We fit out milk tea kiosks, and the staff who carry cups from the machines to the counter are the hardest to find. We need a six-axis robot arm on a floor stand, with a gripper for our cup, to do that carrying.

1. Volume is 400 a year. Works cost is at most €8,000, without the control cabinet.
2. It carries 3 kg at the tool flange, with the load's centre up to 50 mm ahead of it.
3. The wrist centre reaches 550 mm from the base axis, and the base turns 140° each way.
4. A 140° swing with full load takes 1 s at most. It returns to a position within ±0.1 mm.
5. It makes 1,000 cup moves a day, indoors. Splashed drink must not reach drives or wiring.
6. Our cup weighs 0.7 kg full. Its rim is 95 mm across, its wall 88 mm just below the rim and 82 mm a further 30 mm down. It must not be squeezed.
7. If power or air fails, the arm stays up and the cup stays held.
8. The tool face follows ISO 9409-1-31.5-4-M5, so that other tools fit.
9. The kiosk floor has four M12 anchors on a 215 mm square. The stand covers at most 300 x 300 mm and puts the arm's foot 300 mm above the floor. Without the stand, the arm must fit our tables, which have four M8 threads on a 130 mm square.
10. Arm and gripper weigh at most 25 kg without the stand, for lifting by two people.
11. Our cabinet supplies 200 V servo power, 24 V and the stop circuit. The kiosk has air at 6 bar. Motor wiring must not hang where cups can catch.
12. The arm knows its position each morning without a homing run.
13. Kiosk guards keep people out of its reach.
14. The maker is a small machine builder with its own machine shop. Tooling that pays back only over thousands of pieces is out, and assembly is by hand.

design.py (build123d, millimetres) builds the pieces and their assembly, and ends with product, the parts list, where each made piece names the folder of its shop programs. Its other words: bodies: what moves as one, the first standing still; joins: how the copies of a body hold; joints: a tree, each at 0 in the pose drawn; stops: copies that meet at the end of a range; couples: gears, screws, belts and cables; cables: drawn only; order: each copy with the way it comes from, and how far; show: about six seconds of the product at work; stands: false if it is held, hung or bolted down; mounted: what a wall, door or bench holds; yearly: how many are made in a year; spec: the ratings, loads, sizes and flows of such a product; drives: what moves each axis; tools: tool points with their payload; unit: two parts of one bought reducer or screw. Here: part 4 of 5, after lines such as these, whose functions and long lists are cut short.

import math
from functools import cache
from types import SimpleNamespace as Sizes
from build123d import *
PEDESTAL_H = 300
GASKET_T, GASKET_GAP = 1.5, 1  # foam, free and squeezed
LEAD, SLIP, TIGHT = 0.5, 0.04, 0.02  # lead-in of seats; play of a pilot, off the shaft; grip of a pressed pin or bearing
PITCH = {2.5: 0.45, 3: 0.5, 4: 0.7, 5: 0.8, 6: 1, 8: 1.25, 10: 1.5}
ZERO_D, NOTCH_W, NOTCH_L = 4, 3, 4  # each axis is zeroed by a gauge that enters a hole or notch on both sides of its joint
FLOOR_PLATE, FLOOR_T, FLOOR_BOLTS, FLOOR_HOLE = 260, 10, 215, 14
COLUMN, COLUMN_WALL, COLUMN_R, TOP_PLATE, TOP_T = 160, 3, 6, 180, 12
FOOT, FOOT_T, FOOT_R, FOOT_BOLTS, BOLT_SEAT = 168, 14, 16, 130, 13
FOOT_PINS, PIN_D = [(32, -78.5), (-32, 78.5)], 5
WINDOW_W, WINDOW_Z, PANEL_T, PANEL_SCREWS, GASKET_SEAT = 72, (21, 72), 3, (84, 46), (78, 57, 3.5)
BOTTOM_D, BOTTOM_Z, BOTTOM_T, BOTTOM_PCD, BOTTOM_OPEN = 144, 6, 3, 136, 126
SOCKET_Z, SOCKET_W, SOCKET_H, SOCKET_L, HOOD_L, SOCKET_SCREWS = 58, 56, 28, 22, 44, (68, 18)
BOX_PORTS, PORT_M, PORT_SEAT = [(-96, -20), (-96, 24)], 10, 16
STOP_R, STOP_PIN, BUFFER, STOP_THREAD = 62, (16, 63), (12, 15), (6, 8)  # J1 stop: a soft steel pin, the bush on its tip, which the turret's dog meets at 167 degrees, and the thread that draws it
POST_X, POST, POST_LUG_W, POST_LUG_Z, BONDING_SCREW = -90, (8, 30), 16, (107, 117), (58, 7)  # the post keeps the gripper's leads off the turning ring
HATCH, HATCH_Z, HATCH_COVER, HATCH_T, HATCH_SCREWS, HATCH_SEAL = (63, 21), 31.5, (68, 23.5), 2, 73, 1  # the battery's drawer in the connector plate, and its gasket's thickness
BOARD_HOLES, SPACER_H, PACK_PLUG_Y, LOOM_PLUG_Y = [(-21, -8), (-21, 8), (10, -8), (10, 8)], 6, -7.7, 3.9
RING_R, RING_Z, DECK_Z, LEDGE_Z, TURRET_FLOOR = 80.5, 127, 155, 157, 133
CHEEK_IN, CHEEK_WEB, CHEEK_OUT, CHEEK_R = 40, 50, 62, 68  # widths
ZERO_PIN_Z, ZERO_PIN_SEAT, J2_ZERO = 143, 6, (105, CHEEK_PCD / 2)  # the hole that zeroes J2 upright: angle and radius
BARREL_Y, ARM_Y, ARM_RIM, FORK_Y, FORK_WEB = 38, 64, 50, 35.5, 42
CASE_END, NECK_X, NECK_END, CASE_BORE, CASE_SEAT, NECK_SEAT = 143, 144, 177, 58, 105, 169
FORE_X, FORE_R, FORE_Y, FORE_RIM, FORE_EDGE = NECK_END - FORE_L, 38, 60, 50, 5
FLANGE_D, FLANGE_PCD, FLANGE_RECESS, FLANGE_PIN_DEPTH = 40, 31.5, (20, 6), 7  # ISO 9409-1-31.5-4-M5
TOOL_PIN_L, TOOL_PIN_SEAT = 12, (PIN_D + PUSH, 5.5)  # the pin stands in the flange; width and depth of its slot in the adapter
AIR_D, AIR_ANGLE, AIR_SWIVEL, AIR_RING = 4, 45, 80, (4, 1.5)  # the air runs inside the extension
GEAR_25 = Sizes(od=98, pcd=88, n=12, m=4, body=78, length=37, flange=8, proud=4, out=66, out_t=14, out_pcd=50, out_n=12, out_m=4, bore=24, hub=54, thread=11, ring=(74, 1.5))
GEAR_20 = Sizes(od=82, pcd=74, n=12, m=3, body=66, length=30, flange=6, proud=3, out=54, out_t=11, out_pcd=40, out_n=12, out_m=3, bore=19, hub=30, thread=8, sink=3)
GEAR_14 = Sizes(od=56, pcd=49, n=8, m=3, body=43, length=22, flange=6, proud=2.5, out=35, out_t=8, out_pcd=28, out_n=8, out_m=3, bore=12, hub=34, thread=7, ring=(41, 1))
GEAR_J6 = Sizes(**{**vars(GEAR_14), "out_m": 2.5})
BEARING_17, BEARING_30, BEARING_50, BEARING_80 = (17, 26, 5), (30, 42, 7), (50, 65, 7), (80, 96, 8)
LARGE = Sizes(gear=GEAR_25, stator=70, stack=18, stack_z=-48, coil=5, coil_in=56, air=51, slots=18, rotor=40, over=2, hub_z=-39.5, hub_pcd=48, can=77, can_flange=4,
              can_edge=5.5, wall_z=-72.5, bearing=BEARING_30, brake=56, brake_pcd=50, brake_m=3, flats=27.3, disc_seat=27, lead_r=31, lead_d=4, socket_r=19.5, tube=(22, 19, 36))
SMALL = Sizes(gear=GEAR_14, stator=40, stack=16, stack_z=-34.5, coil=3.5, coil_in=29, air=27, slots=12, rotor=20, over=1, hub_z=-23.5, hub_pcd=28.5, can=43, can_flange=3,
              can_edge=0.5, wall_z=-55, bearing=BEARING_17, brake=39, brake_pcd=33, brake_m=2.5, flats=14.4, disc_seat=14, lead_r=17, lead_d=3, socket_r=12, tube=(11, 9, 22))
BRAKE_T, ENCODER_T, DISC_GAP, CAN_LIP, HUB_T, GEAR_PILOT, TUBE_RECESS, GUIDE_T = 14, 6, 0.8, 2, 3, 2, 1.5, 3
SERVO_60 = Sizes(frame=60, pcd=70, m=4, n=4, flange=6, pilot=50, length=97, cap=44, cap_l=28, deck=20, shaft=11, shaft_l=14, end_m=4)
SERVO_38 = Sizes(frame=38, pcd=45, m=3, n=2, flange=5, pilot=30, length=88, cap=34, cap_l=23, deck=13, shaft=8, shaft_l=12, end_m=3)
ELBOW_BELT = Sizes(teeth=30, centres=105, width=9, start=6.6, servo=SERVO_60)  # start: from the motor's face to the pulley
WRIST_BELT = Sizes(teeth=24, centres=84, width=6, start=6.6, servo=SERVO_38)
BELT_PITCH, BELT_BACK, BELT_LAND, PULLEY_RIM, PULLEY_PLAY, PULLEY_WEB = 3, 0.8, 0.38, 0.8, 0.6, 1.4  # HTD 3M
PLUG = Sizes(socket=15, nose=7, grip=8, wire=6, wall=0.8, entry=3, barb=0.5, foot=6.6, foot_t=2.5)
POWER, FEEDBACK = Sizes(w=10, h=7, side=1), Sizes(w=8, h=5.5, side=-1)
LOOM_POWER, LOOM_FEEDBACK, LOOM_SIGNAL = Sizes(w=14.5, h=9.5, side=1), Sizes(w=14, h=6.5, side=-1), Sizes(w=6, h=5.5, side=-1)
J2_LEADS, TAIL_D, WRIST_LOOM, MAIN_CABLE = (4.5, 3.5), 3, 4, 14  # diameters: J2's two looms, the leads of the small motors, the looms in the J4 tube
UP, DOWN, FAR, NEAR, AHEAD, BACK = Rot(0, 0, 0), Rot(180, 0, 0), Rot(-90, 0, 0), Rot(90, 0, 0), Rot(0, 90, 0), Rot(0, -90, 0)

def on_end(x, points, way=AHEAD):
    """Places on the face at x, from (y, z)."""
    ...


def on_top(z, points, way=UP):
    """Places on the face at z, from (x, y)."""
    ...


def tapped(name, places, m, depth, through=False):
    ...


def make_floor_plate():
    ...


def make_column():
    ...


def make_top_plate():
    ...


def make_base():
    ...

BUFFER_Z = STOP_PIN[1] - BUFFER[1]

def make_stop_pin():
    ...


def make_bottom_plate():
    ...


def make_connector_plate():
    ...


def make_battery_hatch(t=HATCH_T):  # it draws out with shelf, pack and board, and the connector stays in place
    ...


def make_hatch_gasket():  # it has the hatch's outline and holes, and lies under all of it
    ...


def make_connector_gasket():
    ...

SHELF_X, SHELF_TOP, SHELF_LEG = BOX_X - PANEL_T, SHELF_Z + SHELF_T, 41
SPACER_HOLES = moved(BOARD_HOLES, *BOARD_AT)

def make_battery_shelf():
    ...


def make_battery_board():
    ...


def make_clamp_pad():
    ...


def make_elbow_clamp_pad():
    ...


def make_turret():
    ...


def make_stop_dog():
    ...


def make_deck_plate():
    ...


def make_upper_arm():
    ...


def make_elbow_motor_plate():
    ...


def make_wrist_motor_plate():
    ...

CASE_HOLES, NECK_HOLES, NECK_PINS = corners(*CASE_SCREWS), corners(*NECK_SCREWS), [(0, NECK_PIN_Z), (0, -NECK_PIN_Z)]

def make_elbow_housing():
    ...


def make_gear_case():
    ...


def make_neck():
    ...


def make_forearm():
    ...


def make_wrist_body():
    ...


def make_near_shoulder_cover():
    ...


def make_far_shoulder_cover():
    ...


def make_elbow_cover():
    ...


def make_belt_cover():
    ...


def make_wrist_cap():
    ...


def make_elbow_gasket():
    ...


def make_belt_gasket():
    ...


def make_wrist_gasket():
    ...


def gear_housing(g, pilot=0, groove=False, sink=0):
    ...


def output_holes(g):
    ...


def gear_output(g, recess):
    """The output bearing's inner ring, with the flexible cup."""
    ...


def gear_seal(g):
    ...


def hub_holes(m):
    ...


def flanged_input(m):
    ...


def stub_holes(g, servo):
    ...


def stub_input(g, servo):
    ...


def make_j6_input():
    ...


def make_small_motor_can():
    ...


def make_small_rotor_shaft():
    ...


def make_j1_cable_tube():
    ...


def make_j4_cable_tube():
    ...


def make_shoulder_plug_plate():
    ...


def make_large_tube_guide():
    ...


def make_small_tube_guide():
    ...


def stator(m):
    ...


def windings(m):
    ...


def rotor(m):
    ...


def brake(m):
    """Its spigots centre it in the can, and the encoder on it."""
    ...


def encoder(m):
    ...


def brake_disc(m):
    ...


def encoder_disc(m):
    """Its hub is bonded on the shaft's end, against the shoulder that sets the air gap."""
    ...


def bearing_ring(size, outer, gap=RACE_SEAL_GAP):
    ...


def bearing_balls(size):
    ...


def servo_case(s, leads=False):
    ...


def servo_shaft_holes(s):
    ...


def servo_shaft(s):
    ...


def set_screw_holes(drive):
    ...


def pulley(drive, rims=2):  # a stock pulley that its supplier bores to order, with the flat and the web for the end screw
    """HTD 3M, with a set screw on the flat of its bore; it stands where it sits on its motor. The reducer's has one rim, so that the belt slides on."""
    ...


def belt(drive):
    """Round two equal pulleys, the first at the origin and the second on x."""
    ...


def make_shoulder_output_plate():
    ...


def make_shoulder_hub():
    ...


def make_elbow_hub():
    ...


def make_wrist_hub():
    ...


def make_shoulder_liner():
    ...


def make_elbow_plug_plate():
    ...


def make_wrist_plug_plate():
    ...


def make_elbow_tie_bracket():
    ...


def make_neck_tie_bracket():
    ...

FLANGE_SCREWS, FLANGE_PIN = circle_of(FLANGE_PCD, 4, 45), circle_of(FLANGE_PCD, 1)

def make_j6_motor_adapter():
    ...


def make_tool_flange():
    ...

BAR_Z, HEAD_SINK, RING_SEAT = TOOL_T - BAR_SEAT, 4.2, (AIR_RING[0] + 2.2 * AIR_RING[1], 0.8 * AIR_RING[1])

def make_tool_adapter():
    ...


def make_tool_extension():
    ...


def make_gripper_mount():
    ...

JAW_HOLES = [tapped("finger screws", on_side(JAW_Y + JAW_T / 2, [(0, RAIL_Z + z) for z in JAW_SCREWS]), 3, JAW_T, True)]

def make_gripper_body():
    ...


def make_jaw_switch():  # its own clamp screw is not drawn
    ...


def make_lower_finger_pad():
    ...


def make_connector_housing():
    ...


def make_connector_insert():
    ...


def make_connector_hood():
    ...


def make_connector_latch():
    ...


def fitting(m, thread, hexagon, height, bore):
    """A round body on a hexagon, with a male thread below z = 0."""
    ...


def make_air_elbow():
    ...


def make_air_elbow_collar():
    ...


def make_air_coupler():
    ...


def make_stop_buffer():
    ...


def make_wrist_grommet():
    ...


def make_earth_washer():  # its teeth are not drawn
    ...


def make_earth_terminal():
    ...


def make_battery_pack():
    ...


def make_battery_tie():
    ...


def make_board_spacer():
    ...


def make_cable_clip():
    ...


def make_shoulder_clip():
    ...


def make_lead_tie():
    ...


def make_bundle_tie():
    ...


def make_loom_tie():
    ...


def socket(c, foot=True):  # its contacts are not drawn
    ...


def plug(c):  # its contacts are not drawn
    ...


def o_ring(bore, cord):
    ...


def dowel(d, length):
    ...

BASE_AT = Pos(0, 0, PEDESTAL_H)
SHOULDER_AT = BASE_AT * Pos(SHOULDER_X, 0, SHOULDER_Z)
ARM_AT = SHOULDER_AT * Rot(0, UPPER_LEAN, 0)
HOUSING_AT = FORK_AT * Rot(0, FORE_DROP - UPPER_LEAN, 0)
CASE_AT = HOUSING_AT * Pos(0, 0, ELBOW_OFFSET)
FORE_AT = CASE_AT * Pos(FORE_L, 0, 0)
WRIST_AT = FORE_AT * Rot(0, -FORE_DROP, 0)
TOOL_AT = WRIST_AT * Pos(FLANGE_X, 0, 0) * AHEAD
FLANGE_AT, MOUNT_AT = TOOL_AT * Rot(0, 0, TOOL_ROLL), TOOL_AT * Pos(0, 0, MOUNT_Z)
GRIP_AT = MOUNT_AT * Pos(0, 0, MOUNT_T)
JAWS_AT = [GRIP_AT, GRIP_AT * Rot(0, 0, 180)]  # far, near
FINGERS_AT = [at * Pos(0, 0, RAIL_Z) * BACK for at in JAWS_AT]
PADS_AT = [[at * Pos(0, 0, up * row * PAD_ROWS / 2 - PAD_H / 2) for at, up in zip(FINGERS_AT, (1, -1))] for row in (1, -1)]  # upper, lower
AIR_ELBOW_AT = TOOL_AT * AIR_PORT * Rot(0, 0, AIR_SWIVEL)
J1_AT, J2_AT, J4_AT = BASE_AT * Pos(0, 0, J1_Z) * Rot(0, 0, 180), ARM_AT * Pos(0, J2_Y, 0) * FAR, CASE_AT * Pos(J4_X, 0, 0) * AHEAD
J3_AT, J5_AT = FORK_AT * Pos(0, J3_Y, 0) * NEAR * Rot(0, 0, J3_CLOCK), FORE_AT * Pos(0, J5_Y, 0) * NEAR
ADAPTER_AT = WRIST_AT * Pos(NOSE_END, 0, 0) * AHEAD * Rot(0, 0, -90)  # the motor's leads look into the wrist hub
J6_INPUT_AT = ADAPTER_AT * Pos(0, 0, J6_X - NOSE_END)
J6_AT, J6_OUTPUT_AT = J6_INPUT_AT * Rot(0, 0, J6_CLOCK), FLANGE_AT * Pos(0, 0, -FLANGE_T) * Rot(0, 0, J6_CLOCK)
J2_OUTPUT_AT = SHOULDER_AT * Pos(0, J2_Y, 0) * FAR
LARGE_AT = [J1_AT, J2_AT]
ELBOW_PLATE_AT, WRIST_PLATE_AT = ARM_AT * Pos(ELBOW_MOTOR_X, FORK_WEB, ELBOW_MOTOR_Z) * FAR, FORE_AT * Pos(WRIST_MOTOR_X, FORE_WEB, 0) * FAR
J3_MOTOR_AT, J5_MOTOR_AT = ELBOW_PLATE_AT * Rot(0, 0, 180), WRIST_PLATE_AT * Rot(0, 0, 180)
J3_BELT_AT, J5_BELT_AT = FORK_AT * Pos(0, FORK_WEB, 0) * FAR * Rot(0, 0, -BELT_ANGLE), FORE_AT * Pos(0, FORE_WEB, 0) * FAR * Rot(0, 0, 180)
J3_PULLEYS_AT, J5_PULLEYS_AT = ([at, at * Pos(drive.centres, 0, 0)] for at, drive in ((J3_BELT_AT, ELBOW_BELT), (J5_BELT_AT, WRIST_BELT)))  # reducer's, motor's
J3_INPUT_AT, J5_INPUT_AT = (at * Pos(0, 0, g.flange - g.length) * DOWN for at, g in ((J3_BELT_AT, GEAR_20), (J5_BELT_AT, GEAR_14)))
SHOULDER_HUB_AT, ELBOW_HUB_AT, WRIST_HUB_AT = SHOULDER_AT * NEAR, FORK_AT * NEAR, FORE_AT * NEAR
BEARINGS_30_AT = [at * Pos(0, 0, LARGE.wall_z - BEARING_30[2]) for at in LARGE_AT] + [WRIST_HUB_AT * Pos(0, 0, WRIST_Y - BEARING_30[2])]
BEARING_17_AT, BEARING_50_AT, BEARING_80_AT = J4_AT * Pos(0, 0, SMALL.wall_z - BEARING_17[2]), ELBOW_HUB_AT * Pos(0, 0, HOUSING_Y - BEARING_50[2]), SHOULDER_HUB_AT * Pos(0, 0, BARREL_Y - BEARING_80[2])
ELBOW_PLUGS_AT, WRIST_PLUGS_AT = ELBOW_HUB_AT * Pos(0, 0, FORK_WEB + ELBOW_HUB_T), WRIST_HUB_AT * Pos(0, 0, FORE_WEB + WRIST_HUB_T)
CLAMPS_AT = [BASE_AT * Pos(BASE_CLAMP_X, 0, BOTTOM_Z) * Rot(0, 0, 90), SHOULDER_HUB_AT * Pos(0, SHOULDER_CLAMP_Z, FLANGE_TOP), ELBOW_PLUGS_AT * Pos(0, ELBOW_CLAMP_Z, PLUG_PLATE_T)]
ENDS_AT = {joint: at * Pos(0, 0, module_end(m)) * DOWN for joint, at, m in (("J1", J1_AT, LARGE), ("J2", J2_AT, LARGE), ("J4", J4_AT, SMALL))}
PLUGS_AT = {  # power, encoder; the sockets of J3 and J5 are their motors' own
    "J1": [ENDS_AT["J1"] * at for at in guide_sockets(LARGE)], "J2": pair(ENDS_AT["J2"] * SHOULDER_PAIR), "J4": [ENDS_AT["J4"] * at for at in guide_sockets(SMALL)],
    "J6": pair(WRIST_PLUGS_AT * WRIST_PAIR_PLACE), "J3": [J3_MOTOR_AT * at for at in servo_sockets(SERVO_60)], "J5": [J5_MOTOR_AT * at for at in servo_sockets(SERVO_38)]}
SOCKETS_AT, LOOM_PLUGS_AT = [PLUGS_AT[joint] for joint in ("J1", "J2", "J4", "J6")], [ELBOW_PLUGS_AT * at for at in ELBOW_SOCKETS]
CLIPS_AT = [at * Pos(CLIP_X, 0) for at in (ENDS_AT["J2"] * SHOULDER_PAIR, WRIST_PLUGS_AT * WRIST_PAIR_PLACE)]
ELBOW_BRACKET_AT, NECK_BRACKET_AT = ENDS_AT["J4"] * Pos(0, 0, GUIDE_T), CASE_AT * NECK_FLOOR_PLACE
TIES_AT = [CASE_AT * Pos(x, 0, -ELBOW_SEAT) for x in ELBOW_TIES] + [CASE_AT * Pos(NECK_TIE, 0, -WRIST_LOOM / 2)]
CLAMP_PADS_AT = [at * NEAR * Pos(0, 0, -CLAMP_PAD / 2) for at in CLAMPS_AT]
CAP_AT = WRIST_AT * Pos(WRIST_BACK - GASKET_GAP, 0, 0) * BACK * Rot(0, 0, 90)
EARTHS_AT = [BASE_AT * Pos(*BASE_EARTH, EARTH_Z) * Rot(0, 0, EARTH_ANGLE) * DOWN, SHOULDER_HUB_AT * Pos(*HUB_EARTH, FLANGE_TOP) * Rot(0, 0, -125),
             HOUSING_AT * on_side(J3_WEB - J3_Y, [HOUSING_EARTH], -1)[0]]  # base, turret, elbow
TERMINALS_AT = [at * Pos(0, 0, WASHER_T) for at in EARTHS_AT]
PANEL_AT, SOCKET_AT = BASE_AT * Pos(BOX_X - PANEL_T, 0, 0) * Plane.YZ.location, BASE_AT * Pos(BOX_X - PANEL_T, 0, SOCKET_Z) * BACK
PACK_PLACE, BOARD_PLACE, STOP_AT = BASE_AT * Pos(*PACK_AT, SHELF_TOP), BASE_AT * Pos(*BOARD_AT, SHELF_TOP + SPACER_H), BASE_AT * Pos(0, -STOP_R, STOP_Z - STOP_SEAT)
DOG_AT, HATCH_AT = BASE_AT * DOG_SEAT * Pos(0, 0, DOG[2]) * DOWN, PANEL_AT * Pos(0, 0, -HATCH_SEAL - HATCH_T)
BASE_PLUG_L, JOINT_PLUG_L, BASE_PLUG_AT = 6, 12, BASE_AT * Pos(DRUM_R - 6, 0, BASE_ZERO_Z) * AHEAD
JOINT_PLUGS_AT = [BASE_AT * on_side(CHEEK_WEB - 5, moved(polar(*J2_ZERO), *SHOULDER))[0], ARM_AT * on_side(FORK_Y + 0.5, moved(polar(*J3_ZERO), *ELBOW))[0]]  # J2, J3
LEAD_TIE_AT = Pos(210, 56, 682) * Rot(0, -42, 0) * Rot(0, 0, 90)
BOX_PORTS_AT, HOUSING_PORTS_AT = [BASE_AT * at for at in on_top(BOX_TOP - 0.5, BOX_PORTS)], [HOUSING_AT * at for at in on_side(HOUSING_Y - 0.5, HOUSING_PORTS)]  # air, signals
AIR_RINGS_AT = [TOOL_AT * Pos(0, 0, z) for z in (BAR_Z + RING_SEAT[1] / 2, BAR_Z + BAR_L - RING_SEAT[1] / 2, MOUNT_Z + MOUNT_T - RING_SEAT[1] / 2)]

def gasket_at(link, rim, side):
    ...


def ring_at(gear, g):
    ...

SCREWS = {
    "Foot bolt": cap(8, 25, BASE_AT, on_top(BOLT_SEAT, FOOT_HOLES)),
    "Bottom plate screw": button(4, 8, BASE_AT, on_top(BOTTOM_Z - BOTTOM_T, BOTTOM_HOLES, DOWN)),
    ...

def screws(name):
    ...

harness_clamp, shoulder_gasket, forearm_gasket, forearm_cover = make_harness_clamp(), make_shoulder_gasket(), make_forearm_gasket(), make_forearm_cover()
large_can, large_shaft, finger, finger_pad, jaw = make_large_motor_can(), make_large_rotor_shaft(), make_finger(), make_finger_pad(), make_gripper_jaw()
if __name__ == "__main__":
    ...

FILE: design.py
    large_housing, large_output, large_input, large_seal = gear_housing(GEAR_25, LARGE.stator, True), gear_output(GEAR_25, LARGE.tube[2]), flanged_input(LARGE), gear_seal(GEAR_25)
    large_stator, large_windings, large_rotor, large_ring = stator(LARGE), windings(LARGE), rotor(LARGE), o_ring(*GEAR_25.ring)
    large_brake, large_brake_disc, large_encoder, large_encoder_disc = brake(LARGE), brake_disc(LARGE), encoder(LARGE), encoder_disc(LARGE)
    outer_30, inner_30, balls_30 = bearing_ring(BEARING_30, True), bearing_ring(BEARING_30, False), bearing_balls(BEARING_30)
    small_servo_shaft, lower_pad = servo_shaft(SERVO_38), make_lower_finger_pad()
    power_socket, encoder_socket, power_plug, encoder_plug = socket(POWER), socket(FEEDBACK), plug(POWER), plug(FEEDBACK)
    air_union, signal_socket, air_ring, spacer = fitting(PORT_M, 6, 13, 14, 4.2), fitting(PORT_M, 6, 13, 16, 3.7), o_ring(*AIR_RING), make_board_spacer()
    foot_dowel, neck_dowel, joint_plug = dowel(PIN_D, 24), dowel(3, 10), dowel(ZERO_D + TIGHT, JOINT_PLUG_L)
    clamp_pad, loom_tie, earth_washer, earth_terminal = make_clamp_pad(), make_loom_tie(), make_earth_washer(), make_earth_terminal()
    assembly = Compound(children=[
        Location() * make_floor_plate(),  # Floor plate-1
        Pos(0, 0, FLOOR_T) * make_column(),  # Column-1
        Pos(0, 0, PEDESTAL_H - TOP_T) * make_top_plate(),  # Top plate-1
        *[BASE_AT * Pos(x, y, FOOT_T - 24) * foot_dowel for x, y in FOOT_PINS],  # Foot dowel
        BASE_AT * make_base(),  # Base-1
        BASE_AT * Pos(0, 0, BOTTOM_Z - BOTTOM_T) * make_bottom_plate(),  # Bottom plate-1
        *[at * harness_clamp for at in CLAMPS_AT],  # Harness clamp
        *[at * clamp_pad for at in CLAMP_PADS_AT[:2]],  # Clamp pad
        CLAMP_PADS_AT[2] * make_elbow_clamp_pad(),  # Elbow clamp pad-1
        *[at * earth_washer for at in EARTHS_AT],  # Earth washer
        *[at * earth_terminal for at in TERMINALS_AT],  # Earth terminal
        STOP_AT * make_stop_pin(),  # Stop pin-1
        STOP_AT * Pos(0, 0, BUFFER_Z) * make_stop_buffer(),  # Stop buffer-1
        BASE_AT * Pos(POST_X, 0, POST_LUG_Z[0] + 1) * dowel(*POST),  # Lead post-1
        PANEL_AT * make_connector_plate(),  # Connector plate-1
        PANEL_AT * Pos(0, 0, PANEL_T + (GASKET_GAP - GASKET_T) / 2) * make_connector_gasket(),  # Connector gasket-1
        SOCKET_AT * make_connector_housing(),  # Connector housing-1
        SOCKET_AT * make_connector_insert(),  # Connector insert-1
        SOCKET_AT * make_connector_hood(),  # Connector hood-1
        SOCKET_AT * make_connector_latch(),  # Connector latch-1
        SOCKET_AT * Pos(0, 0, SOCKET_L + HOOD_L) * fitting(0, 0, 21, 10, MAIN_CABLE + 0.2),  # Connector gland-1
        HATCH_AT * make_battery_hatch(),  # Battery hatch-1
        HATCH_AT * Pos(0, 0, HATCH_T) * make_hatch_gasket(),  # Hatch gasket-1
        BASE_PLUG_AT * dowel(PIN_D + TIGHT, BASE_PLUG_L),  # Base plug-1
        *[at * joint_plug for at in JOINT_PLUGS_AT],  # Joint plug
        BASE_AT * make_battery_shelf(),  # Battery shelf-1
        PACK_PLACE * make_battery_pack(),  # Battery pack-1
        PACK_PLACE * make_battery_tie(),  # Battery tie-1
        *[BASE_AT * at * spacer for at in on_top(SHELF_TOP, SPACER_HOLES)],  # Board spacer
        BOARD_PLACE * make_battery_board(),  # Battery board-1
        *[ports[0] * air_union for ports in (BOX_PORTS_AT, HOUSING_PORTS_AT)],  # Air union
        *[ports[1] * signal_socket for ports in (BOX_PORTS_AT, HOUSING_PORTS_AT)],  # Signal socket
        *[at * large_housing for at in LARGE_AT],  # Large reducer housing
        *[at * large_output for at in (J1_AT, J2_OUTPUT_AT)],  # Large reducer output
        *[at * large_input for at in LARGE_AT],  # Large reducer input
        *[at * large_seal for at in LARGE_AT],  # Large reducer seal
        *[ring_at(at, GEAR_25) * large_ring for at in LARGE_AT],  # Large O-ring
        *[at * large_can for at in LARGE_AT],  # Large motor can
        *[at * large_shaft for at in LARGE_AT],  # Large rotor shaft
        *[at * large_stator for at in LARGE_AT],  # Large stator
        *[at * large_windings for at in LARGE_AT],  # Large windings
        *[at * large_rotor for at in LARGE_AT],  # Large rotor
        *[at * large_brake for at in LARGE_AT],  # Large brake
        *[at * large_brake_disc for at in LARGE_AT],  # Large brake disc
        *[at * large_encoder for at in LARGE_AT],  # Large encoder
        *[at * large_encoder_disc for at in LARGE_AT],  # Large encoder disc
        ENDS_AT["J1"] * make_large_tube_guide(),  # Large tube guide-1
        ENDS_AT["J2"] * make_shoulder_plug_plate(),  # Shoulder plug plate-1
        *[at * power_socket for at, _ in SOCKETS_AT],  # Power socket
        *[at * encoder_socket for _, at in SOCKETS_AT],  # Encoder socket
        *[at * power_plug for at, _ in PLUGS_AT.values()],  # Power plug
        *[at * encoder_plug for _, at in PLUGS_AT.values()],  # Encoder plug
        CLIPS_AT[0] * make_shoulder_clip(),  # Shoulder clip-1
        *[at * outer_30 for at in BEARINGS_30_AT[:2]],  # Bearing 6806 outer ring
        *[at * inner_30 for at in BEARINGS_30_AT[:2]],  # Bearing 6806 inner ring
        *[at * balls_30 for at in BEARINGS_30_AT[:2]],  # Bearing 6806 balls
        BEARINGS_30_AT[2] * bearing_ring(BEARING_30, True, SLIP / 2),  # Wrist bearing outer ring-1
        BEARINGS_30_AT[2] * inner_30,  # Wrist bearing inner ring-1
        BEARINGS_30_AT[2] * balls_30,  # Wrist bearing balls-1
        J1_AT * make_j1_cable_tube(),  # J1 cable tube-1
        BASE_AT * make_turret(),  # Turret-1
        DOG_AT * make_stop_dog(),  # Stop dog-1
        BASE_AT * Pos(RING_R - ZERO_PIN_SEAT, 0, ZERO_PIN_Z) * AHEAD * dowel(PIN_D, 16),  # Zero pin-1
        BASE_AT * Pos(0, 0, DECK_Z) * make_deck_plate(),  # Deck plate-1
        SHOULDER_AT * FAR * make_shoulder_output_plate(),  # Shoulder output plate-1
        SHOULDER_HUB_AT * make_shoulder_hub(),  # Shoulder hub-1
        ARM_AT * NEAR * make_shoulder_liner(),  # Shoulder liner-1
        BEARING_80_AT * bearing_ring(BEARING_80, True, SLIP / 2),  # Shoulder bearing outer ring-1
        BEARING_80_AT * bearing_ring(BEARING_80, False),  # Shoulder bearing inner ring-1
        BEARING_80_AT * bearing_balls(BEARING_80),  # Shoulder bearing balls-1
        *[gasket_at(BASE_AT, CHEEK_OUT, side) * shoulder_gasket for side in (-1, 1)],  # Shoulder gasket
        BASE_AT * make_near_shoulder_cover(),  # Near shoulder cover-1
        BASE_AT * make_far_shoulder_cover(),  # Far shoulder cover-1
        ARM_AT * make_upper_arm(),  # Upper arm-1
        J3_AT * gear_housing(GEAR_20, sink=GEAR_20.sink),  # J3 reducer housing-1
        J3_AT * gear_output(GEAR_20, GEAR_20.hub),  # J3 reducer output-1
        J3_INPUT_AT * stub_input(GEAR_20, SERVO_60),  # J3 reducer input-1
        J3_AT * gear_seal(GEAR_20),  # J3 reducer seal-1
        ELBOW_PLATE_AT * make_elbow_motor_plate(),  # Elbow motor plate-1
        J3_MOTOR_AT * servo_case(SERVO_60),  # Elbow motor-1
        J3_PULLEYS_AT[1] * servo_shaft(SERVO_60),  # Elbow motor shaft-1
        J3_PULLEYS_AT[0] * pulley(ELBOW_BELT, rims=1),  # Elbow gear pulley-1
        J3_PULLEYS_AT[1] * pulley(ELBOW_BELT),  # Elbow pulley-1
        J3_BELT_AT * belt(ELBOW_BELT),  # Elbow belt-1
        ELBOW_HUB_AT * make_elbow_hub(),  # Elbow hub-1
        ELBOW_PLUGS_AT * make_elbow_plug_plate(),  # Elbow plug plate-1
        LOOM_PLUGS_AT[0] * socket(LOOM_POWER),  # Loom power socket-1
        LOOM_PLUGS_AT[1] * socket(LOOM_FEEDBACK),  # Loom encoder socket-1
        LOOM_PLUGS_AT[2] * socket(LOOM_SIGNAL),  # Loom signal socket-1
        LOOM_PLUGS_AT[3] * make_air_coupler(),  # Air coupler-1
        LOOM_PLUGS_AT[0] * plug(LOOM_POWER),  # Loom power plug-1
        LOOM_PLUGS_AT[1] * plug(LOOM_FEEDBACK),  # Loom encoder plug-1
        LOOM_PLUGS_AT[2] * plug(LOOM_SIGNAL),  # Loom signal plug-1
        BEARING_50_AT * bearing_ring(BEARING_50, True, SLIP / 2),  # Bearing 6810 outer ring-1
        BEARING_50_AT * bearing_ring(BEARING_50, False),  # Bearing 6810 inner ring-1
        BEARING_50_AT * bearing_balls(BEARING_50),  # Bearing 6810 balls-1
        gasket_at(ARM_AT, ARM_RIM, -1) * make_elbow_gasket(),  # Elbow gasket-1
        gasket_at(ARM_AT, ARM_RIM, 1) * make_belt_gasket(),  # Belt gasket-1
        ARM_AT * make_elbow_cover(),  # Elbow cover-1
        ARM_AT * make_belt_cover(),  # Belt cover-1
        HOUSING_AT * make_elbow_housing(),  # Elbow housing-1
        CASE_AT * make_gear_case(),  # Gear case-1
        J4_AT * gear_housing(GEAR_14, SMALL.stator, True),  # Small reducer housing-1
        J4_AT * gear_output(GEAR_14, SMALL.tube[2]),  # Small reducer output-1
        J4_AT * flanged_input(SMALL),  # Small reducer input-1
        J4_AT * gear_seal(GEAR_14),  # Small reducer seal-1
        ring_at(J4_AT, GEAR_14) * o_ring(*GEAR_14.ring),  # Small O-ring-1
        J4_AT * make_small_motor_can(),  # Small motor can-1
        J4_AT * make_small_rotor_shaft(),  # Small rotor shaft-1
        J4_AT * stator(SMALL),  # Small stator-1
        J4_AT * windings(SMALL),  # Small windings-1
        J4_AT * rotor(SMALL),  # Small rotor-1
        J4_AT * brake(SMALL),  # Small brake-1
        J4_AT * brake_disc(SMALL),  # Small brake disc-1
        J4_AT * encoder(SMALL),  # Small encoder-1
        J4_AT * encoder_disc(SMALL),  # Small encoder disc-1
        ENDS_AT["J4"] * make_small_tube_guide(),  # Small tube guide-1
        BEARING_17_AT * bearing_ring(BEARING_17, True),  # Bearing 6803 outer ring-1
        BEARING_17_AT * bearing_ring(BEARING_17, False),  # Bearing 6803 inner ring-1
        BEARING_17_AT * bearing_balls(BEARING_17),  # Bearing 6803 balls-1
        J4_AT * make_j4_cable_tube(),  # J4 cable tube-1
        CASE_AT * make_neck(),  # Neck-1
        ELBOW_BRACKET_AT * make_elbow_tie_bracket(),  # Elbow tie bracket-1
        NECK_BRACKET_AT * make_neck_tie_bracket(),  # Neck tie bracket-1
        TIES_AT[0] * make_bundle_tie(),  # Bundle tie-1
        *[at * loom_tie for at in TIES_AT[1:]],  # Loom tie
        LEAD_TIE_AT * make_lead_tie(),  # Lead tie-1
        *[CASE_AT * at * neck_dowel for at in on_end(NECK_END - 4.5, NECK_PINS)],  # Neck dowel
        FORE_AT * make_forearm(),  # Forearm-1
        J5_AT * gear_housing(GEAR_14),  # J5 reducer housing-1
        J5_AT * gear_output(GEAR_14, SMALL.tube[2]),  # J5 reducer output-1
        J5_INPUT_AT * stub_input(GEAR_14, SERVO_38),  # J5 reducer input-1
        J5_AT * gear_seal(GEAR_14),  # J5 reducer seal-1
        WRIST_PLATE_AT * make_wrist_motor_plate(),  # Wrist motor plate-1
        J5_MOTOR_AT * servo_case(SERVO_38),  # Forearm motor-1
        J5_PULLEYS_AT[1] * small_servo_shaft,  # Forearm motor shaft-1
        ADAPTER_AT * servo_case(SERVO_38, leads=True),  # Wrist motor-1
        ADAPTER_AT * small_servo_shaft,  # Wrist motor shaft-1
        J5_PULLEYS_AT[0] * pulley(WRIST_BELT, rims=1),  # Wrist gear pulley-1
        J5_PULLEYS_AT[1] * pulley(WRIST_BELT),  # Wrist pulley-1
        J5_BELT_AT * belt(WRIST_BELT),  # Wrist belt-1
        WRIST_HUB_AT * make_wrist_hub(),  # Wrist hub-1
        BEARINGS_30_AT[2] * make_wrist_grommet(),  # Wrist grommet-1
        WRIST_PLUGS_AT * make_wrist_plug_plate(),  # Wrist plug plate-1
        CLIPS_AT[1] * make_cable_clip(),  # Cable clip-1
        *[gasket_at(FORE_AT, FORE_RIM, side) * forearm_gasket for side in (-1, 1)],  # Forearm gasket
        *[FORE_AT * way * forearm_cover for way in (DOWN, UP)],  # Forearm cover
        WRIST_AT * make_wrist_body(),  # Wrist body-1
        CAP_AT * Pos(0, 0, -(GASKET_GAP + GASKET_T) / 2) * make_wrist_gasket(),  # Wrist gasket-1
        CAP_AT * make_wrist_cap(),  # Wrist cap-1
        ADAPTER_AT * make_j6_motor_adapter(),  # J6 motor adapter-1
        J6_AT * gear_housing(GEAR_14, SMALL.stator),  # J6 reducer housing-1
        J6_OUTPUT_AT * gear_output(GEAR_J6, SMALL.tube[2]),  # J6 reducer output-1
        J6_INPUT_AT * make_j6_input(),  # J6 reducer input-1
        J6_AT * gear_seal(GEAR_14),  # J6 reducer seal-1
        FLANGE_AT * make_tool_flange(),  # Tool flange-1
        FLANGE_AT * Pos(*FLANGE_PIN[0], -FLANGE_PIN_DEPTH) * dowel(PIN_D, TOOL_PIN_L),  # Tool pin-1
        TOOL_AT * make_tool_adapter(),  # Tool adapter-1
        AIR_ELBOW_AT * make_air_elbow(),  # Air elbow-1
        AIR_ELBOW_AT * make_air_elbow_collar(),  # Air elbow collar-1
        TOOL_AT * Pos(0, 0, BAR_Z) * make_tool_extension(),  # Tool extension-1
        *[at * air_ring for at in AIR_RINGS_AT],  # Air O-ring
        MOUNT_AT * make_gripper_mount(),  # Gripper mount-1
        GRIP_AT * make_gripper_body(),  # Gripper body-1
        GRIP_AT * make_jaw_switch(),  # Jaw switch-1
        *[at * jaw for at in JAWS_AT],  # Gripper jaw
        *[at * finger for at in FINGERS_AT],  # Finger
        *[at * finger_pad for at in PADS_AT[0]],  # Finger pad
        *[at * lower_pad for at in PADS_AT[1]],  # Lower finger pad
        *screws("Foot bolt"),  # Foot bolt
        *screws("Bottom plate screw"),  # Bottom plate screw
        *screws("Earth screw"),  # Earth screw
        *screws("Bonding screw"),  # Bonding screw
        *screws("Base clamp screw"),  # Base clamp screw
        *screws("Connector plate screw"),  # Connector plate screw
        *screws("Connector screw"),  # Connector screw
        *screws("Shelf screw"),  # Shelf screw
        *screws("Hatch screw"),  # Hatch screw
        *screws("Socket screw"),  # Socket screw
        *screws("Clip screw"),  # Clip screw
        *screws("Board screw"),  # Board screw
        *screws("Large rotor screw"),  # Large rotor screw
        *screws("Large brake screw"),  # Large brake screw
        *screws("Small rotor screw"),  # Small rotor screw
        *screws("Small brake screw"),  # Small brake screw
        *screws("J1 gear screw"),  # J1 gear screw
        *screws("J1 output screw"),  # J1 output screw
        *screws("J1 stop screw"),  # J1 stop screw
        *screws("Deck screw"),  # Deck screw
        *screws("J2 gear screw"),  # J2 gear screw
        *screws("J2 output screw"),  # J2 output screw
        *screws("Output plate screw"),  # Output plate screw
        *screws("Shoulder hub screw"),  # Shoulder hub screw
        *screws("Shoulder clamp screw"),  # Shoulder clamp screw
        *screws("Near shoulder cover screw"),  # Near shoulder cover screw
        *screws("Far shoulder cover screw"),  # Far shoulder cover screw
        *screws("J3 gear screw"),  # J3 gear screw
        *screws("J3 output screw"),  # J3 output screw
        *screws("Elbow hub screw"),  # Elbow hub screw
        *screws("Elbow clamp screw"),  # Elbow clamp screw
        *screws("J3 motor screw"),  # J3 motor screw
        *screws("Elbow plate screw"),  # Elbow plate screw
        *screws("J3 pulley screw"),  # J3 pulley screw
        *screws("J3 set screw"),  # J3 set screw
        *screws("Elbow cover screw"),  # Elbow cover screw
        *screws("Belt cover screw"),  # Belt cover screw
        *screws("Elbow plug"),  # Elbow plug
        *screws("J4 gear screw"),  # J4 gear screw
        *screws("Gear case screw"),  # Gear case screw
        *screws("J4 output screw"),  # J4 output screw
        *screws("Tie bracket screw"),  # Tie bracket screw
        *screws("Neck screw"),  # Neck screw
        *screws("J5 gear screw"),  # J5 gear screw
        *screws("J5 output screw"),  # J5 output screw
        *screws("Wrist hub screw"),  # Wrist hub screw
        *screws("J5 motor screw"),  # J5 motor screw
        *screws("Wrist plate screw"),  # Wrist plate screw
        *screws("J5 pulley screw"),  # J5 pulley screw
        *screws("J5 set screw"),  # J5 set screw
        *screws("Near forearm cover screw"),  # Near forearm cover screw
        *screws("Far forearm cover screw"),  # Far forearm cover screw
        *screws("J6 motor screw"),  # J6 motor screw
        *screws("J6 shaft screw"),  # J6 shaft screw
        *screws("J6 gear screw"),  # J6 gear screw
        *screws("Wrist cap screw"),  # Wrist cap screw
        *screws("J6 output screw"),  # J6 output screw
        *screws("Tool screw"),  # Tool screw
        *screws("Extension screw"),  # Extension screw
        *screws("Mount screw"),  # Mount screw
        *screws("Mount side screw"),  # Mount side screw
        *screws("Gripper screw"),  # Gripper screw
        *screws("Far finger screw"),  # Far finger screw
        *screws("Near finger screw"),  # Near finger screw
    ])


# ================================================================ The product
def xyz(frame, *point):
    return [round(v, 3) for v in (frame * Pos(*point or (0, 0, 0))).position]


def way(frame, *direction):
    return [round(v, 5) for v in (frame * Pos(*direction or (0, 0, 1))).position - frame.position]


def made(name, material, finish, **more):
    return {name: {"folder": name.lower().replace(" ", "_"), "material": material, "finish": finish, **more}}


def bought(unit, **parts):
    """A unit's parts by name: material, finish, grams and threads."""
    return {name: {"bought": unit, "material": material, "finish": finish, "grams": grams, **({"threads": more[0]} if more else {})} for name, (material, finish, grams, *more) in parts.items()}


def threads(features):
    return [{"male": False, "d": f.d, "pitch": PITCH[f.d], "from": xyz(at), "to": xyz(at, 0, 0, -f.depth)} for f in features if f.kind == "tap" for at in f.places]


def stud(m, length):
    return [{"male": True, "d": m, "pitch": PITCH[m], "from": [0, 0, 0], "to": [0, 0, -length]}]


def reducer(name, unit, g, input_holes, grams, finish="grey steel"):
    return bought("strain wave reducer, flat " + unit, **{
        f"{name} reducer housing": ("alloy steel", finish, grams[0]), f"{name} reducer output": ("bearing steel", "bright steel", grams[1], threads(output_holes(g))),
        f"{name} reducer input": ("alloy steel", "bright steel", grams[2], threads(input_holes)), f"{name} reducer seal": ("rubber NBR", "black rubber", grams[3])})


def bearing(name, size, grams, seals="2RZ"):
    return bought("thin section bearing {} x {} x {}, radial, {}, C3".format(*size, seals), **{
        f"{name} outer ring": ("bearing steel", "ground steel", grams[0]), f"{name} inner ring": ("bearing steel", "ground steel", grams[1]), f"{name} balls": ("steel balls in a brass cage", "brass", grams[2])})


def module_units(name, m, torque, holds, grams):
    return {**bought(f"frameless torque motor {m.stator} x {m.stack}, bore {m.rotor}, {torque} N m, 200 V", **{
                f"{name} stator": ("laminated silicon steel", "steel", grams[0]), f"{name} windings": ("copper, potted", "copper", grams[1]), f"{name} rotor": ("steel ring with neodymium magnets", "nickel", grams[2])}),
            **bought(f"thin spring-applied brake {holds} N m, 24 V, bore {m.bearing[0]}, {m.brake} x {BRAKE_T}", **{
                f"{name} brake": ("mild steel S235", "zinc steel", grams[3]), f"{name} brake disc": ("steel with linings", "black linings", grams[4])}),
            **bought(f"ring encoder, absolute 17 bit, multi-turn, 5 V, bore {m.bearing[0]}", **{
                f"{name} encoder": ("glass-epoxy board on a carrier", "green", grams[5]), f"{name} encoder disc": ("stainless steel", "bright steel", grams[6])})}


def servo(name, s, watts, torque, grams, wiring="two keyed sockets"):
    return bought(f"AC servo motor {watts} W, {torque} N m, 200 V, frame {s.frame}, with 24 V brake, absolute encoder and {wiring}", **{
        name: ("aluminium and steel", "black paint", grams[0]), name + " shaft": ("steel", "bright steel", grams[1], threads(servo_shaft_holes(s)))})


def connector(name, rating, finish, grams):
    return {**bought("keyed socket with a screw foot, " + rating, **{name + " socket": ("PA66", finish, grams)}), **bought("keyed plug with a latch, " + rating, **{name + " plug": ("PA66", finish, grams / 2)})}


def belt_drive(name, drive, grams):
    wheel = f"timing pulley HTD 3M, {drive.teeth} teeth, {drive.width} mm belt, flatted bore {drive.servo.shaft}, "
    body = ("aluminium 6061", "aluminium", grams[0], threads(set_screw_holes(drive)))
    return {**bought(wheel + "two rims", **{name + " pulley": body}), **bought(wheel + "one rim", **{name + " gear pulley": body}),
            name + " belt": {"bought": f"timing belt round-tooth 3 mm, {drive.width} wide, endless, {drive.teeth * BELT_PITCH + 2 * drive.centres} long", "material": "rubber",
                             "finish": "black rubber", "grams": grams[1], "flexible": True}}


WHITE, GREY, BLUE, COVER = "#f2f0ee paint", "#9a96a4 paint", "#1e2c82 paint", "#9a96a4 plastic"
CASTING, ALLOY, SHEET, PLATE = "aluminium A356", "aluminium 6061-T6", "steel DC01", "mild steel S235"
PIECES = {}

for entries in (
        *[made(name, PLATE, WHITE) for name in ("Floor plate", "Column", "Top plate")], made("Base", "cast iron", BLUE),
        *[made(name, CASTING, WHITE) for name in ("Turret", "Upper arm", "Elbow housing", "Forearm")], *[made(name, CASTING, GREY) for name in ("Gear case", "Neck")],
        made("Wrist body", ALLOY, WHITE), made("Connector plate", SHEET, BLUE), made("Battery hatch", SHEET, BLUE), made("Deck plate", SHEET, WHITE),
        *[made(name + " plug plate", SHEET, "zinc steel") for name in ("Shoulder", "Elbow", "Wrist")], made("Stop dog", "steel C45", "blackened steel"), made("Shoulder liner", "acetal (POM)", "white plastic"),
        *[made(name, SHEET, "zinc steel") for name in ("Bottom plate", "Battery shelf", "Harness clamp", "Elbow motor plate", "Wrist motor plate", "Large tube guide", "Small tube guide")],
        *[made(name + " tie bracket", SHEET, "zinc steel") for name in ("Elbow", "Neck")], made("Stop pin", PLATE, "blackened steel"),
        *[made(name, "ABS", COVER) for name in ("Near shoulder cover", "Far shoulder cover", "Elbow cover", "Belt cover", "Forearm cover")], made("Wrist cap", "ABS", "#f2f0ee plastic"),
        *[made(name + " gasket", "foam", "grey foam") for name in ("Connector", "Shoulder", "Elbow", "Belt", "Forearm", "Wrist")],  # closed-cell EPDM
        *[made(name, "rubber NBR", "black rubber") for name in ("Clamp pad", "Elbow clamp pad", "Hatch gasket")], *[made(name, "silicone", "white silicone") for name in ("Finger pad", "Lower finger pad")],
        *[made(name, ALLOY, "aluminium") for name in ("Large motor can", "Small motor can", "Shoulder output plate", "Shoulder hub", "Elbow hub", "Wrist hub")],
        *[made(name, ALLOY, "anodised aluminium") for name in ("Tool adapter", "Gripper mount", "Finger")],
        made("J6 motor adapter", ALLOY, "black anodised aluminium"), made("Tool extension", ALLOY, "#4a4248 anodised aluminium"), made("Tool flange", "stainless steel 303", "stainless steel"),
        *[made(name + " rotor shaft", "steel C45", "bright steel") for name in ("Large", "Small")], *[made(name + " cable tube", "acetal (POM)", "white plastic") for name in ("J1", "J4")],
        made("Battery board", "FR4", "green"),
        reducer("Large", "hollow unit 25, 100 to 1, 75 N m average, 110 peak", GEAR_25, hub_holes(LARGE), (590, 370, 290, 2)),
        reducer("J3", "shaft unit 20, 100 to 1, 34 N m average, 57 peak", GEAR_20, stub_holes(GEAR_20, SERVO_60), (340, 170, 150, 1)),
        reducer("Small", "hollow unit 14, 80 to 1, 7.7 N m average, 16 peak", GEAR_14, hub_holes(SMALL), (130, 50, 75, 1)),
        reducer("J5", "shaft unit 14, 80 to 1, 7.7 N m average, 16 peak", GEAR_14, stub_holes(GEAR_14, SERVO_38), (125, 50, 80, 1)),
        reducer("J6", "motor unit 14, 50 to 1, 4.8 N m average, 12 peak", GEAR_J6, [], (130, 50, 75, 1), "blackened steel"),
        module_units("Large", LARGE, 1.25, 1.3, (200, 70, 112, 140, 15, 14, 10)), module_units("Small", SMALL, 0.2, 0.25, (68, 18, 30, 70, 7, 8, 5)),
        servo("Elbow motor", SERVO_60, 200, 0.64, (1000, 200)), servo("Forearm motor", SERVO_38, 50, 0.16, (390, 60)), servo("Wrist motor", SERVO_38, 50, 0.16, (390, 60), "two high-flex leads"),
        belt_drive("Elbow", ELBOW_BELT, (15, 6)), belt_drive("Wrist", WRIST_BELT, (8, 3)),
        bearing("Bearing 6803", BEARING_17, (4, 3, 1)), bearing("Bearing 6806", BEARING_30, (12, 10, 3)), bearing("Wrist bearing", BEARING_30, (12, 10, 3), "2RS"),
        bearing("Bearing 6810", BEARING_50, (24, 21, 7), "2RS"), bearing("Shoulder bearing", BEARING_80, (45, 41, 12), "2RS"),
        connector("Power", "6 ways, 250 V 8 A", "black plastic", 2), connector("Encoder", "6 ways and screen, 50 V 1 A", "white plastic", 1.2),
        connector("Loom power", "15 ways, 250 V 8 A", "black plastic", 4), connector("Loom encoder", "12 ways, 50 V 3 A", "white plastic", 2), connector("Loom signal", "3 ways, 50 V 1 A", "grey plastic", 1),
        bought("heavy-duty connector, 20 power contacts 250 V 10 A, 42 signal contacts and earth, bulkhead housing with latch, hood and gland", **{
            "Connector housing": ("die-cast aluminium", "#8d9098 paint", 36), "Connector insert": ("polycarbonate", "grey plastic", 40), "Connector hood": ("die-cast aluminium", "#8d9098 paint", 70),
            "Connector latch": ("stainless steel", "stainless steel", 12), "Connector gland": ("brass", "nickel", 14)}),
        bought(f"polyurethane bush {BUFFER[0]} x {STOP_PIN[0]} x {BUFFER[1]}, 90 Shore A", **{"Stop buffer": ("polyurethane rubber", "yellow rubber", 1.6)}),
        bought("crimp ring terminal M4, red, 0.5-1.5 mm2", **{"Earth terminal": ("copper, tinned", "tin", 0.6)}),
        bought("serrated lock washer DIN 6798 A 4.3", **{"Earth washer": ("spring steel", "zinc steel", 0.2)}),
        bought(f"silicone plug for a {PIN_D} mm hole, {BASE_PLUG_L} long", **{"Base plug": ("silicone", "white silicone", 0.2)}),
        bought(f"silicone plug for a {ZERO_D} mm hole, {JOINT_PLUG_L} long", **{"Joint plug": ("silicone", "white silicone", 0.2)}),
        {"Wrist grommet": {"bought": "rubber grommet for an 18 mm hole, 18 x 14, 2 mm panel", "material": "rubber", "finish": "black rubber", "grams": 1.4, "flexible": True}},
        bought("lithium thionyl chloride battery pack 3.6 V, two ER14505, with lead and plug", **{"Battery pack": ("cells in shrink sleeve", "blue plastic", 40)}),
        bought("male-female hexagon standoff M3 x 6 + 3, brass", **{"Board spacer": ("brass", "brass", 1, stud(3, 3) + threads([tapped("", [Pos(0, 0, SPACER_H)], 3, 4.5)]))}),
        bought("push-in bulkhead union M10, 4 mm tube, 10 bar", **{"Air union": ("brass", "#3a62c8 plastic", 9, stud(PORT_M, 6))}),
        bought("push-in straight union with a screw foot, 4 mm tube, 10 bar", **{"Air coupler": ("PBT", "#3a62c8 plastic", 2)}),
        bought("bulkhead feed-through M10, 3 poles, 30 V 2 A, with a keyed plug on each side", **{"Signal socket": ("PA6", "black plastic", 3, stud(PORT_M, 6))}),
        bought("swivel elbow fitting M5 for 4 mm air tube, 10 bar", **{"Air elbow": ("brass and PBT", "black plastic", 5, stud(5, 4)), "Air elbow collar": ("POM", "#3a8fd8 plastic", 0.2)}),
        bought(f"twin cable clip, nylon, 2 x {TAIL_D} mm, M3", **{"Cable clip": ("PA66", "black plastic", 0.6)}),
        bought("twin cable clip, nylon, {} and {} mm, M3".format(*J2_LEADS), **{"Shoulder clip": ("PA66", "black plastic", 0.7)}),
        bought("rack and pinion gripper, air cylinder bore 16, closed by its spring and opened by air, 20 mm stroke, 6 bar", **{
            "Gripper body": ("aluminium", "aluminium", 115), "Gripper jaw": ("hardened steel", "blackened steel", 20, threads(JAW_HOLES))}),
        bought("reed switch 24 V 40 mA for a 4 mm round groove, with its own clamp screw", **{"Jaw switch": ("PBT", "black plastic", 0.8)}),
        {name: {"bought": "cable tie 3.6 x 140, nylon, 180 N", "material": "pa66", "finish": "natural white nylon", "grams": grams, "flexible": True}
         for name, grams in (("Battery tie", 0.7), ("Bundle tie", 0.4), ("Loom tie", 0.3))},
        {"Lead tie": {"bought": "cable tie 2.5 x 100, nylon, 80 N", "material": "pa66", "finish": "natural white nylon", "grams": 0.2, "flexible": True}},
        {name: {"bought": "ORING {}x{}".format(*size)} for name, size in (("Large O-ring", GEAR_25.ring), ("Small O-ring", GEAR_14.ring), ("Air O-ring", AIR_RING))},
        {"Foot dowel": {"bought": "ISO2338 5x24"}, "Zero pin": {"bought": "ISO2338 5x16", "finish": "blackened steel"}, "Neck dowel": {"bought": "ISO2338 3x10"}, "Tool pin": {"bought": f"ISO2338 {PIN_D}x{TOOL_PIN_L}"},
         "Lead post": {"bought": "ISO2338 {}x{}".format(*POST), "finish": "blackened steel"}},
        {name: {"bought": f"{s.standard} M{s.m}x{s.length}", "finish": s.finish} for name, s in SCREWS.items()}):
    PIECES.update(entries)


def copies(names, *numbers):
    """The copies of the pieces in a list with commas: those numbered, or all screws of a set, or the first."""
    return [f"{name}-{k}" for name in names.split(", ") for k in numbers or range(1, 1 + len(SCREWS[name].places) if name in SCREWS else 2)]


def share(name, k):
    """The screws of a set that belong to the k-th module."""
    count = len(SCREWS[name].places) // (len(LARGE_AT) if name.startswith("Large") else 1)
    return copies(name, *range((k - 1) * count + 1, k * count + 1))


def parts_of(prefix, parts, k=1):
    return copies(", ".join(f"{prefix} {part}" for part in parts.split(", ")), k)


def put(what, frame=UP, direction=(0, 0, 1), travel=120):
    return {"put": copies(what) if isinstance(what, str) else what, "from": way(frame, *direction), "travel": travel}


def drive_in(name, what=None):
    what = what or copies(name)
    return put(what, SCREWS[name].places[int(what[0].rsplit("-", 1)[1]) - 1], travel=SCREWS[name].length + 15)


def aside(name, steps, frame, direction, travel=150):
    return [{"group": name, "steps": steps}, put(["@" + name], frame, direction, travel)]


def first(what):
    return {"put": copies(what) if isinstance(what, str) else what}


REDUCER, BEARING = "reducer housing, reducer output, reducer input, reducer seal", "outer ring, inner ring, balls"
OUT, REAR, TO_FAR, TO_NEAR, FORWARD, BACKWARD = (0, 0, 1), (0, 0, -1), (0, 1, 0), (0, -1, 0), (1, 0, 0), (-1, 0, 0)
MODULES = {"J1": ("Large", 1, J1_AT, "Bearing 6806"), "J2": ("Large", 2, J2_AT, "Bearing 6806"), "J4": ("Small", 1, J4_AT, "Bearing 6803")}
END_PLATES = {"J1": "Large tube guide", "J2": "Shoulder plug plate", "J4": "Small tube guide"}
CLAMP_PADS = copies("Clamp pad", 1, 2) + copies("Elbow clamp pad")
PLUG_NUMBERS = {joint: k for k, joint in enumerate(PLUGS_AT, 1)}


def plugs(joint):
    return copies("Power plug, Encoder plug", PLUG_NUMBERS[joint])


def sockets(joint):
    """With their screws."""
    k = PLUG_NUMBERS[joint]
    return copies("Power socket, Encoder socket", k) + copies("Socket screw", 2 * k - 1, 2 * k)


def screwed_on(parts, frame):
    return [put(parts[:2], frame, OUT, 15), drive_in("Socket screw", parts[2:])]


def plugged(parts, frames):
    return [put([part], at, FORWARD, PLUG.nose + 0.5) for part, at in zip(parts, frames)]


def connected(joint):
    if joint != "J3":
        return plugged(plugs(joint), PLUGS_AT[joint])
    return [{"put": [part], "path": [way(at, PLUG.nose + 0.5, 0, 0), way(at, 0, 0, 3.5), [0, -40, 0]]} for part, at in zip(plugs(joint), PLUGS_AT[joint])]  # through the elbow cover's opening


def module_steps(joint):
    size, k, at, race = MODULES[joint]
    return [first(parts_of(size, REDUCER, k)), put(parts_of(size, "O-ring", k), at, REAR, 20), put(parts_of(size, "rotor shaft", k), at, REAR, 20),
            drive_in(size + " rotor screw", share(size + " rotor screw", k)), put(parts_of(size, "rotor", k), at, REAR, 70), put(parts_of(race, BEARING, k), at, REAR, 40),
            *aside(joint + " stator", [first(parts_of(size, "motor can", k)), put(parts_of(size, "stator, windings", k), at, OUT, 50)], at, REAR, 80),
            put(parts_of(size, "brake, brake disc", k), at, REAR, 30), put(parts_of(size, "encoder, encoder disc", k), at, REAR, 20),
            put(END_PLATES[joint], at, REAR, 20), *[put("Elbow tie bracket", at, REAR, 20)] * (joint == "J4"),
            drive_in(size + " brake screw", share(size + " brake screw", k)), *screwed_on(sockets(joint), ENDS_AT[joint])]


def module_fixed(joint):
    size, k, _, race = MODULES[joint]
    return (parts_of(size, "reducer housing, reducer seal, O-ring, motor can, stator, windings, brake, encoder", k) + parts_of(race, "outer ring, balls", k) + share(size + " brake screw", k)
            + copies(END_PLATES[joint]) + sockets(joint) + plugs(joint))


def module_rotor(joint):
    size, k, _, race = MODULES[joint]
    return parts_of(size, "rotor shaft, reducer input, rotor, brake disc, encoder disc", k) + parts_of(race, "inner ring", k) + share(size + " rotor screw", k)


def covered(gasket_copy, cover, name, direction):
    return [put(gasket_copy, UP, direction, 30), put(cover, UP, direction, 40), drive_in(name)]


def clamped(k, direction):
    return aside(f"clamp {k}", [first(copies("Harness clamp", k)), put([CLAMP_PADS[k - 1]], CLAMPS_AT[k - 1], REAR, 10)], UP, direction, 20)


def tied(name, k=1):
    return {"put": copies(name, k), "in_place": "tied"}


def earthed(k):
    return [put(copies("Earth washer", k), EARTHS_AT[k - 1], OUT, 10), put(copies("Earth terminal", k), EARTHS_AT[k - 1], OUT, 10), drive_in("Earth screw", copies("Earth screw", k))]


def pulley_on(name, joint, k):
    return [put(name, UP, TO_FAR, 15), *[drive_in(joint + screw_set, copies(joint + screw_set, k)) for screw_set in (" pulley screw", " set screw")]]


def belted(name, joint, motor, travel):
    """The motor goes in loose, pushed toward the reducer. The belt is looped over its pulley and slid onto the other; it is tensioned by the plate's eye before the screws are tightened."""
    steps = [first(name + " motor plate"), put(f"{motor}, {motor} shaft", UP, TO_NEAR, 20), drive_in(joint + " motor screw"), *pulley_on(name + " pulley", joint, 2)]
    return [*aside(joint + " motor", steps, UP, TO_FAR, travel), {"put": copies(name + " belt"), "in_place": "wound"}, drive_in(name + " plate screw"), *connected(joint)]


def shaft_reducer(name, joint, travel):
    return [*aside(joint + " reducer", [first(parts_of(joint, REDUCER)), *pulley_on(name + " gear pulley", joint, 1)], UP, TO_FAR, travel), drive_in(joint + " gear screw"), drive_in(joint + " output screw")]


LOOM_SOCKETS, LOOM_SCREWS = copies("Loom power socket, Loom encoder socket, Loom signal socket, Air coupler"), copies("Socket screw", 9, 10, 11, 12)
LOOM_PLUGS = copies("Loom power plug, Loom encoder plug, Loom signal plug")
# The main looms come wired to the connector, and go up the J1 tube plug by plug, the largest first, before the bottom is closed; they pass the shoulder's liner before the J2 module fills it.
# The forearm's looms go through the J4 tube on the bench, and their contacts are then latched into the wrist's housings.
# The air and signal tails are plugged into their ports through the elbow housing's open front, before the gear case closes it. They are tied to the looms through the bearing's bore,
# and come out of it with them; all four meet the main harness at the break under the elbow cover.
ORDER = [
    first("Floor plate"), put("Column"), put("Top plate"), put(copies("Foot dowel", 1, 2)),
    *aside("base", [
        first("Base"), put("Stop pin", travel=70), put("Stop buffer", travel=30), put("Lead post", travel=30), drive_in("Bonding screw"), *earthed(1), put("Air union, Signal socket"),
        *aside("J1 module", module_steps("J1") + [put("J1 cable tube", J1_AT)], J1_AT, OUT), drive_in("J1 gear screw"), put("Connector gasket", UP, BACKWARD, 20),
        *aside("connector panel", [first("Connector plate"), put(parts_of("Connector", "housing, insert, hood, latch, gland"), UP, BACKWARD, 20), drive_in("Connector screw")], UP, BACKWARD, 20),
        drive_in("Connector plate screw"), *connected("J1"),
        *aside("bottom", [first("Bottom plate"), *clamped(1, OUT), drive_in("Base clamp screw")], UP, REAR, 30), drive_in("Bottom plate screw")], UP, OUT, 40),
    drive_in("Foot bolt"),
    *aside("turret", [first("Turret"), put("Stop dog", UP, REAR, 20), drive_in("J1 stop screw"), put("Zero pin", UP, FORWARD, 20)], UP, OUT, 40),
    drive_in("J1 output screw"), put("Deck plate", travel=200), drive_in("Deck screw"),
    put("Upper arm", ARM_AT, OUT, 160), put("Shoulder liner", UP, TO_NEAR, 50), put(parts_of("Shoulder bearing", BEARING), UP, TO_NEAR, 50), put("Shoulder hub", UP, TO_NEAR, 50), drive_in("Shoulder hub screw"),
    *aside("J2 module", module_steps("J2"), J2_AT, OUT, 140), drive_in("J2 gear screw"), put("Shoulder output plate", UP, TO_FAR, 30), drive_in("Output plate screw"), drive_in("J2 output screw"),
    *connected("J2"), put("Shoulder clip", UP, TO_NEAR, 20), drive_in("Clip screw", copies("Clip screw", 1)), *clamped(2, TO_NEAR), drive_in("Shoulder clamp screw"), *earthed(2),
    *aside("elbow", [
        first("Elbow housing"), drive_in("Elbow plug"), put(copies("Air union, Signal socket", 2), UP, TO_FAR, 20),
        *aside("gear case", [first("Gear case"), *aside("J4 module", module_steps("J4") + [put("J4 cable tube", J4_AT)], J4_AT, REAR, 70), drive_in("J4 gear screw"), *connected("J4"),
                             tied("Loom tie")], J4_AT, OUT, 90),
        drive_in("Gear case screw"), tied("Bundle tie"), *earthed(3), put("Neck", J4_AT, OUT, 20), drive_in("J4 output screw"),
        put("Neck tie bracket", J4_AT, OUT, 30), drive_in("Tie bracket screw"), tied("Loom tie", 2), put(copies("Neck dowel", 1, 2), J4_AT, OUT, 20),
        *aside("forearm", [
            first("Forearm"), put("Wrist body", UP, FORWARD, 90), *shaft_reducer("Wrist", "J5", 40),
            *aside("J6 motor", [first("J6 motor adapter"), put("Wrist motor, Wrist motor shaft", UP, BACKWARD, 20), drive_in("J6 motor screw")], UP, FORWARD, 100),
            put(parts_of("J6", REDUCER), UP, FORWARD, 20), drive_in("J6 shaft screw"), drive_in("J6 gear screw"), put("Tool flange", UP, FORWARD, 20), drive_in("J6 output screw"),
            *covered("Wrist gasket", "Wrist cap", "Wrist cap screw", BACKWARD),
            put(parts_of("Wrist bearing", BEARING), UP, TO_NEAR, 40), *aside("wrist hub", [first("Wrist hub"), put("Wrist grommet", UP, TO_FAR, 10)], UP, TO_NEAR, 40),
            put("Wrist plug plate", UP, TO_NEAR, 20), drive_in("Wrist hub screw"), *screwed_on(sockets("J6"), WRIST_PLUGS_AT), *connected("J6"),
            put("Cable clip", UP, TO_NEAR, 20), drive_in("Clip screw", copies("Clip screw", 2)), *belted("Wrist", "J5", "Forearm motor", 110)], J4_AT, OUT, 20),
        drive_in("Neck screw")], UP, FORWARD, 140),
    *shaft_reducer("Elbow", "J3", 50), put(parts_of("Bearing 6810", BEARING), UP, TO_NEAR, 40), put("Elbow hub", UP, TO_NEAR, 40), drive_in("Elbow hub screw"),
    put("Elbow plug plate", UP, TO_NEAR, 30), *clamped(3, TO_NEAR), drive_in("Elbow clamp screw"),
    *[put([part], ELBOW_PLUGS_AT, OUT, 15) for part in LOOM_SOCKETS], drive_in("Socket screw", LOOM_SCREWS),
    *belted("Elbow", "J3", "Elbow motor", 120), *plugged(LOOM_PLUGS, LOOM_PLUGS_AT),
    *aside("battery drawer", [
        first("Battery shelf"), put(copies("Board spacer", 1, 2, 3, 4), travel=20), put("Battery board", travel=20), drive_in("Board screw"), put("Battery pack", travel=30),
        tied("Battery tie"), put("Hatch gasket", UP, BACKWARD, 20), put("Battery hatch", UP, BACKWARD, 20), drive_in("Shelf screw")], UP, BACKWARD, 70), drive_in("Hatch screw"),
    put("Base plug", UP, FORWARD, 20), put("Joint plug", UP, TO_FAR, 30), put(copies("Joint plug", 2), UP, TO_FAR, 30),
    *covered("Shoulder gasket", "Near shoulder cover", "Near shoulder cover screw", TO_NEAR), *covered(copies("Shoulder gasket", 2), "Far shoulder cover", "Far shoulder cover screw", TO_FAR),
    *covered("Elbow gasket", "Elbow cover", "Elbow cover screw", TO_NEAR), *covered("Belt gasket", "Belt cover", "Belt cover screw", TO_FAR),
    *covered("Forearm gasket", "Forearm cover", "Near forearm cover screw", TO_NEAR), *covered(copies("Forearm gasket", 2), copies("Forearm cover", 2), "Far forearm cover screw", TO_FAR),
    put("Tool pin", UP, FORWARD, 20),
    *aside("extension", [first("Tool extension"), put("Air O-ring", UP, BACKWARD, 20), put("Tool adapter", UP, BACKWARD, 20), drive_in("Extension screw"),
                         put("Air elbow, Air elbow collar", AIR_ELBOW_AT, OUT, 20)], UP, FORWARD, 20), drive_in("Tool screw"),
    put(copies("Air O-ring", 2), UP, FORWARD, 20), put("Gripper mount", UP, FORWARD, 20), drive_in("Mount screw"), drive_in("Mount side screw"), put(copies("Air O-ring", 3), UP, FORWARD, 20),
    put(copies("Gripper body") + copies("Gripper jaw", 1, 2), UP, FORWARD, 20), drive_in("Gripper screw"), put("Jaw switch", UP, FORWARD, 40),
    *[step for k, side, direction in ((1, "Far", TO_FAR), (2, "Near", TO_NEAR)) for step in (
        *aside(side.lower() + " finger", [first(copies("Finger", k)), put(copies("Finger pad, Lower finger pad", k), FINGERS_AT[k - 1], TO_NEAR, 15)], UP, direction, 20),
        drive_in(side + " finger screw"))],
    tied("Lead tie")]

BODIES = {
    "base": copies("Floor plate"),
    "turret": copies("Turret, Large reducer output, J1 cable tube, J1 output screw, Stop dog, J1 stop screw, Zero pin, Deck plate, Deck screw, Shoulder output plate, Output plate screw, J2 output screw, Shoulder hub, "
                     "Shoulder hub screw, Shoulder clamp screw, Shoulder bearing inner ring, Near shoulder cover, Far shoulder cover, Near shoulder cover screw, Far shoulder cover screw")
    + copies("Large reducer output, Harness clamp, Clamp pad, Earth washer, Earth terminal, Earth screw", 2) + copies("Shoulder gasket", 1, 2) + copies("Joint plug"),
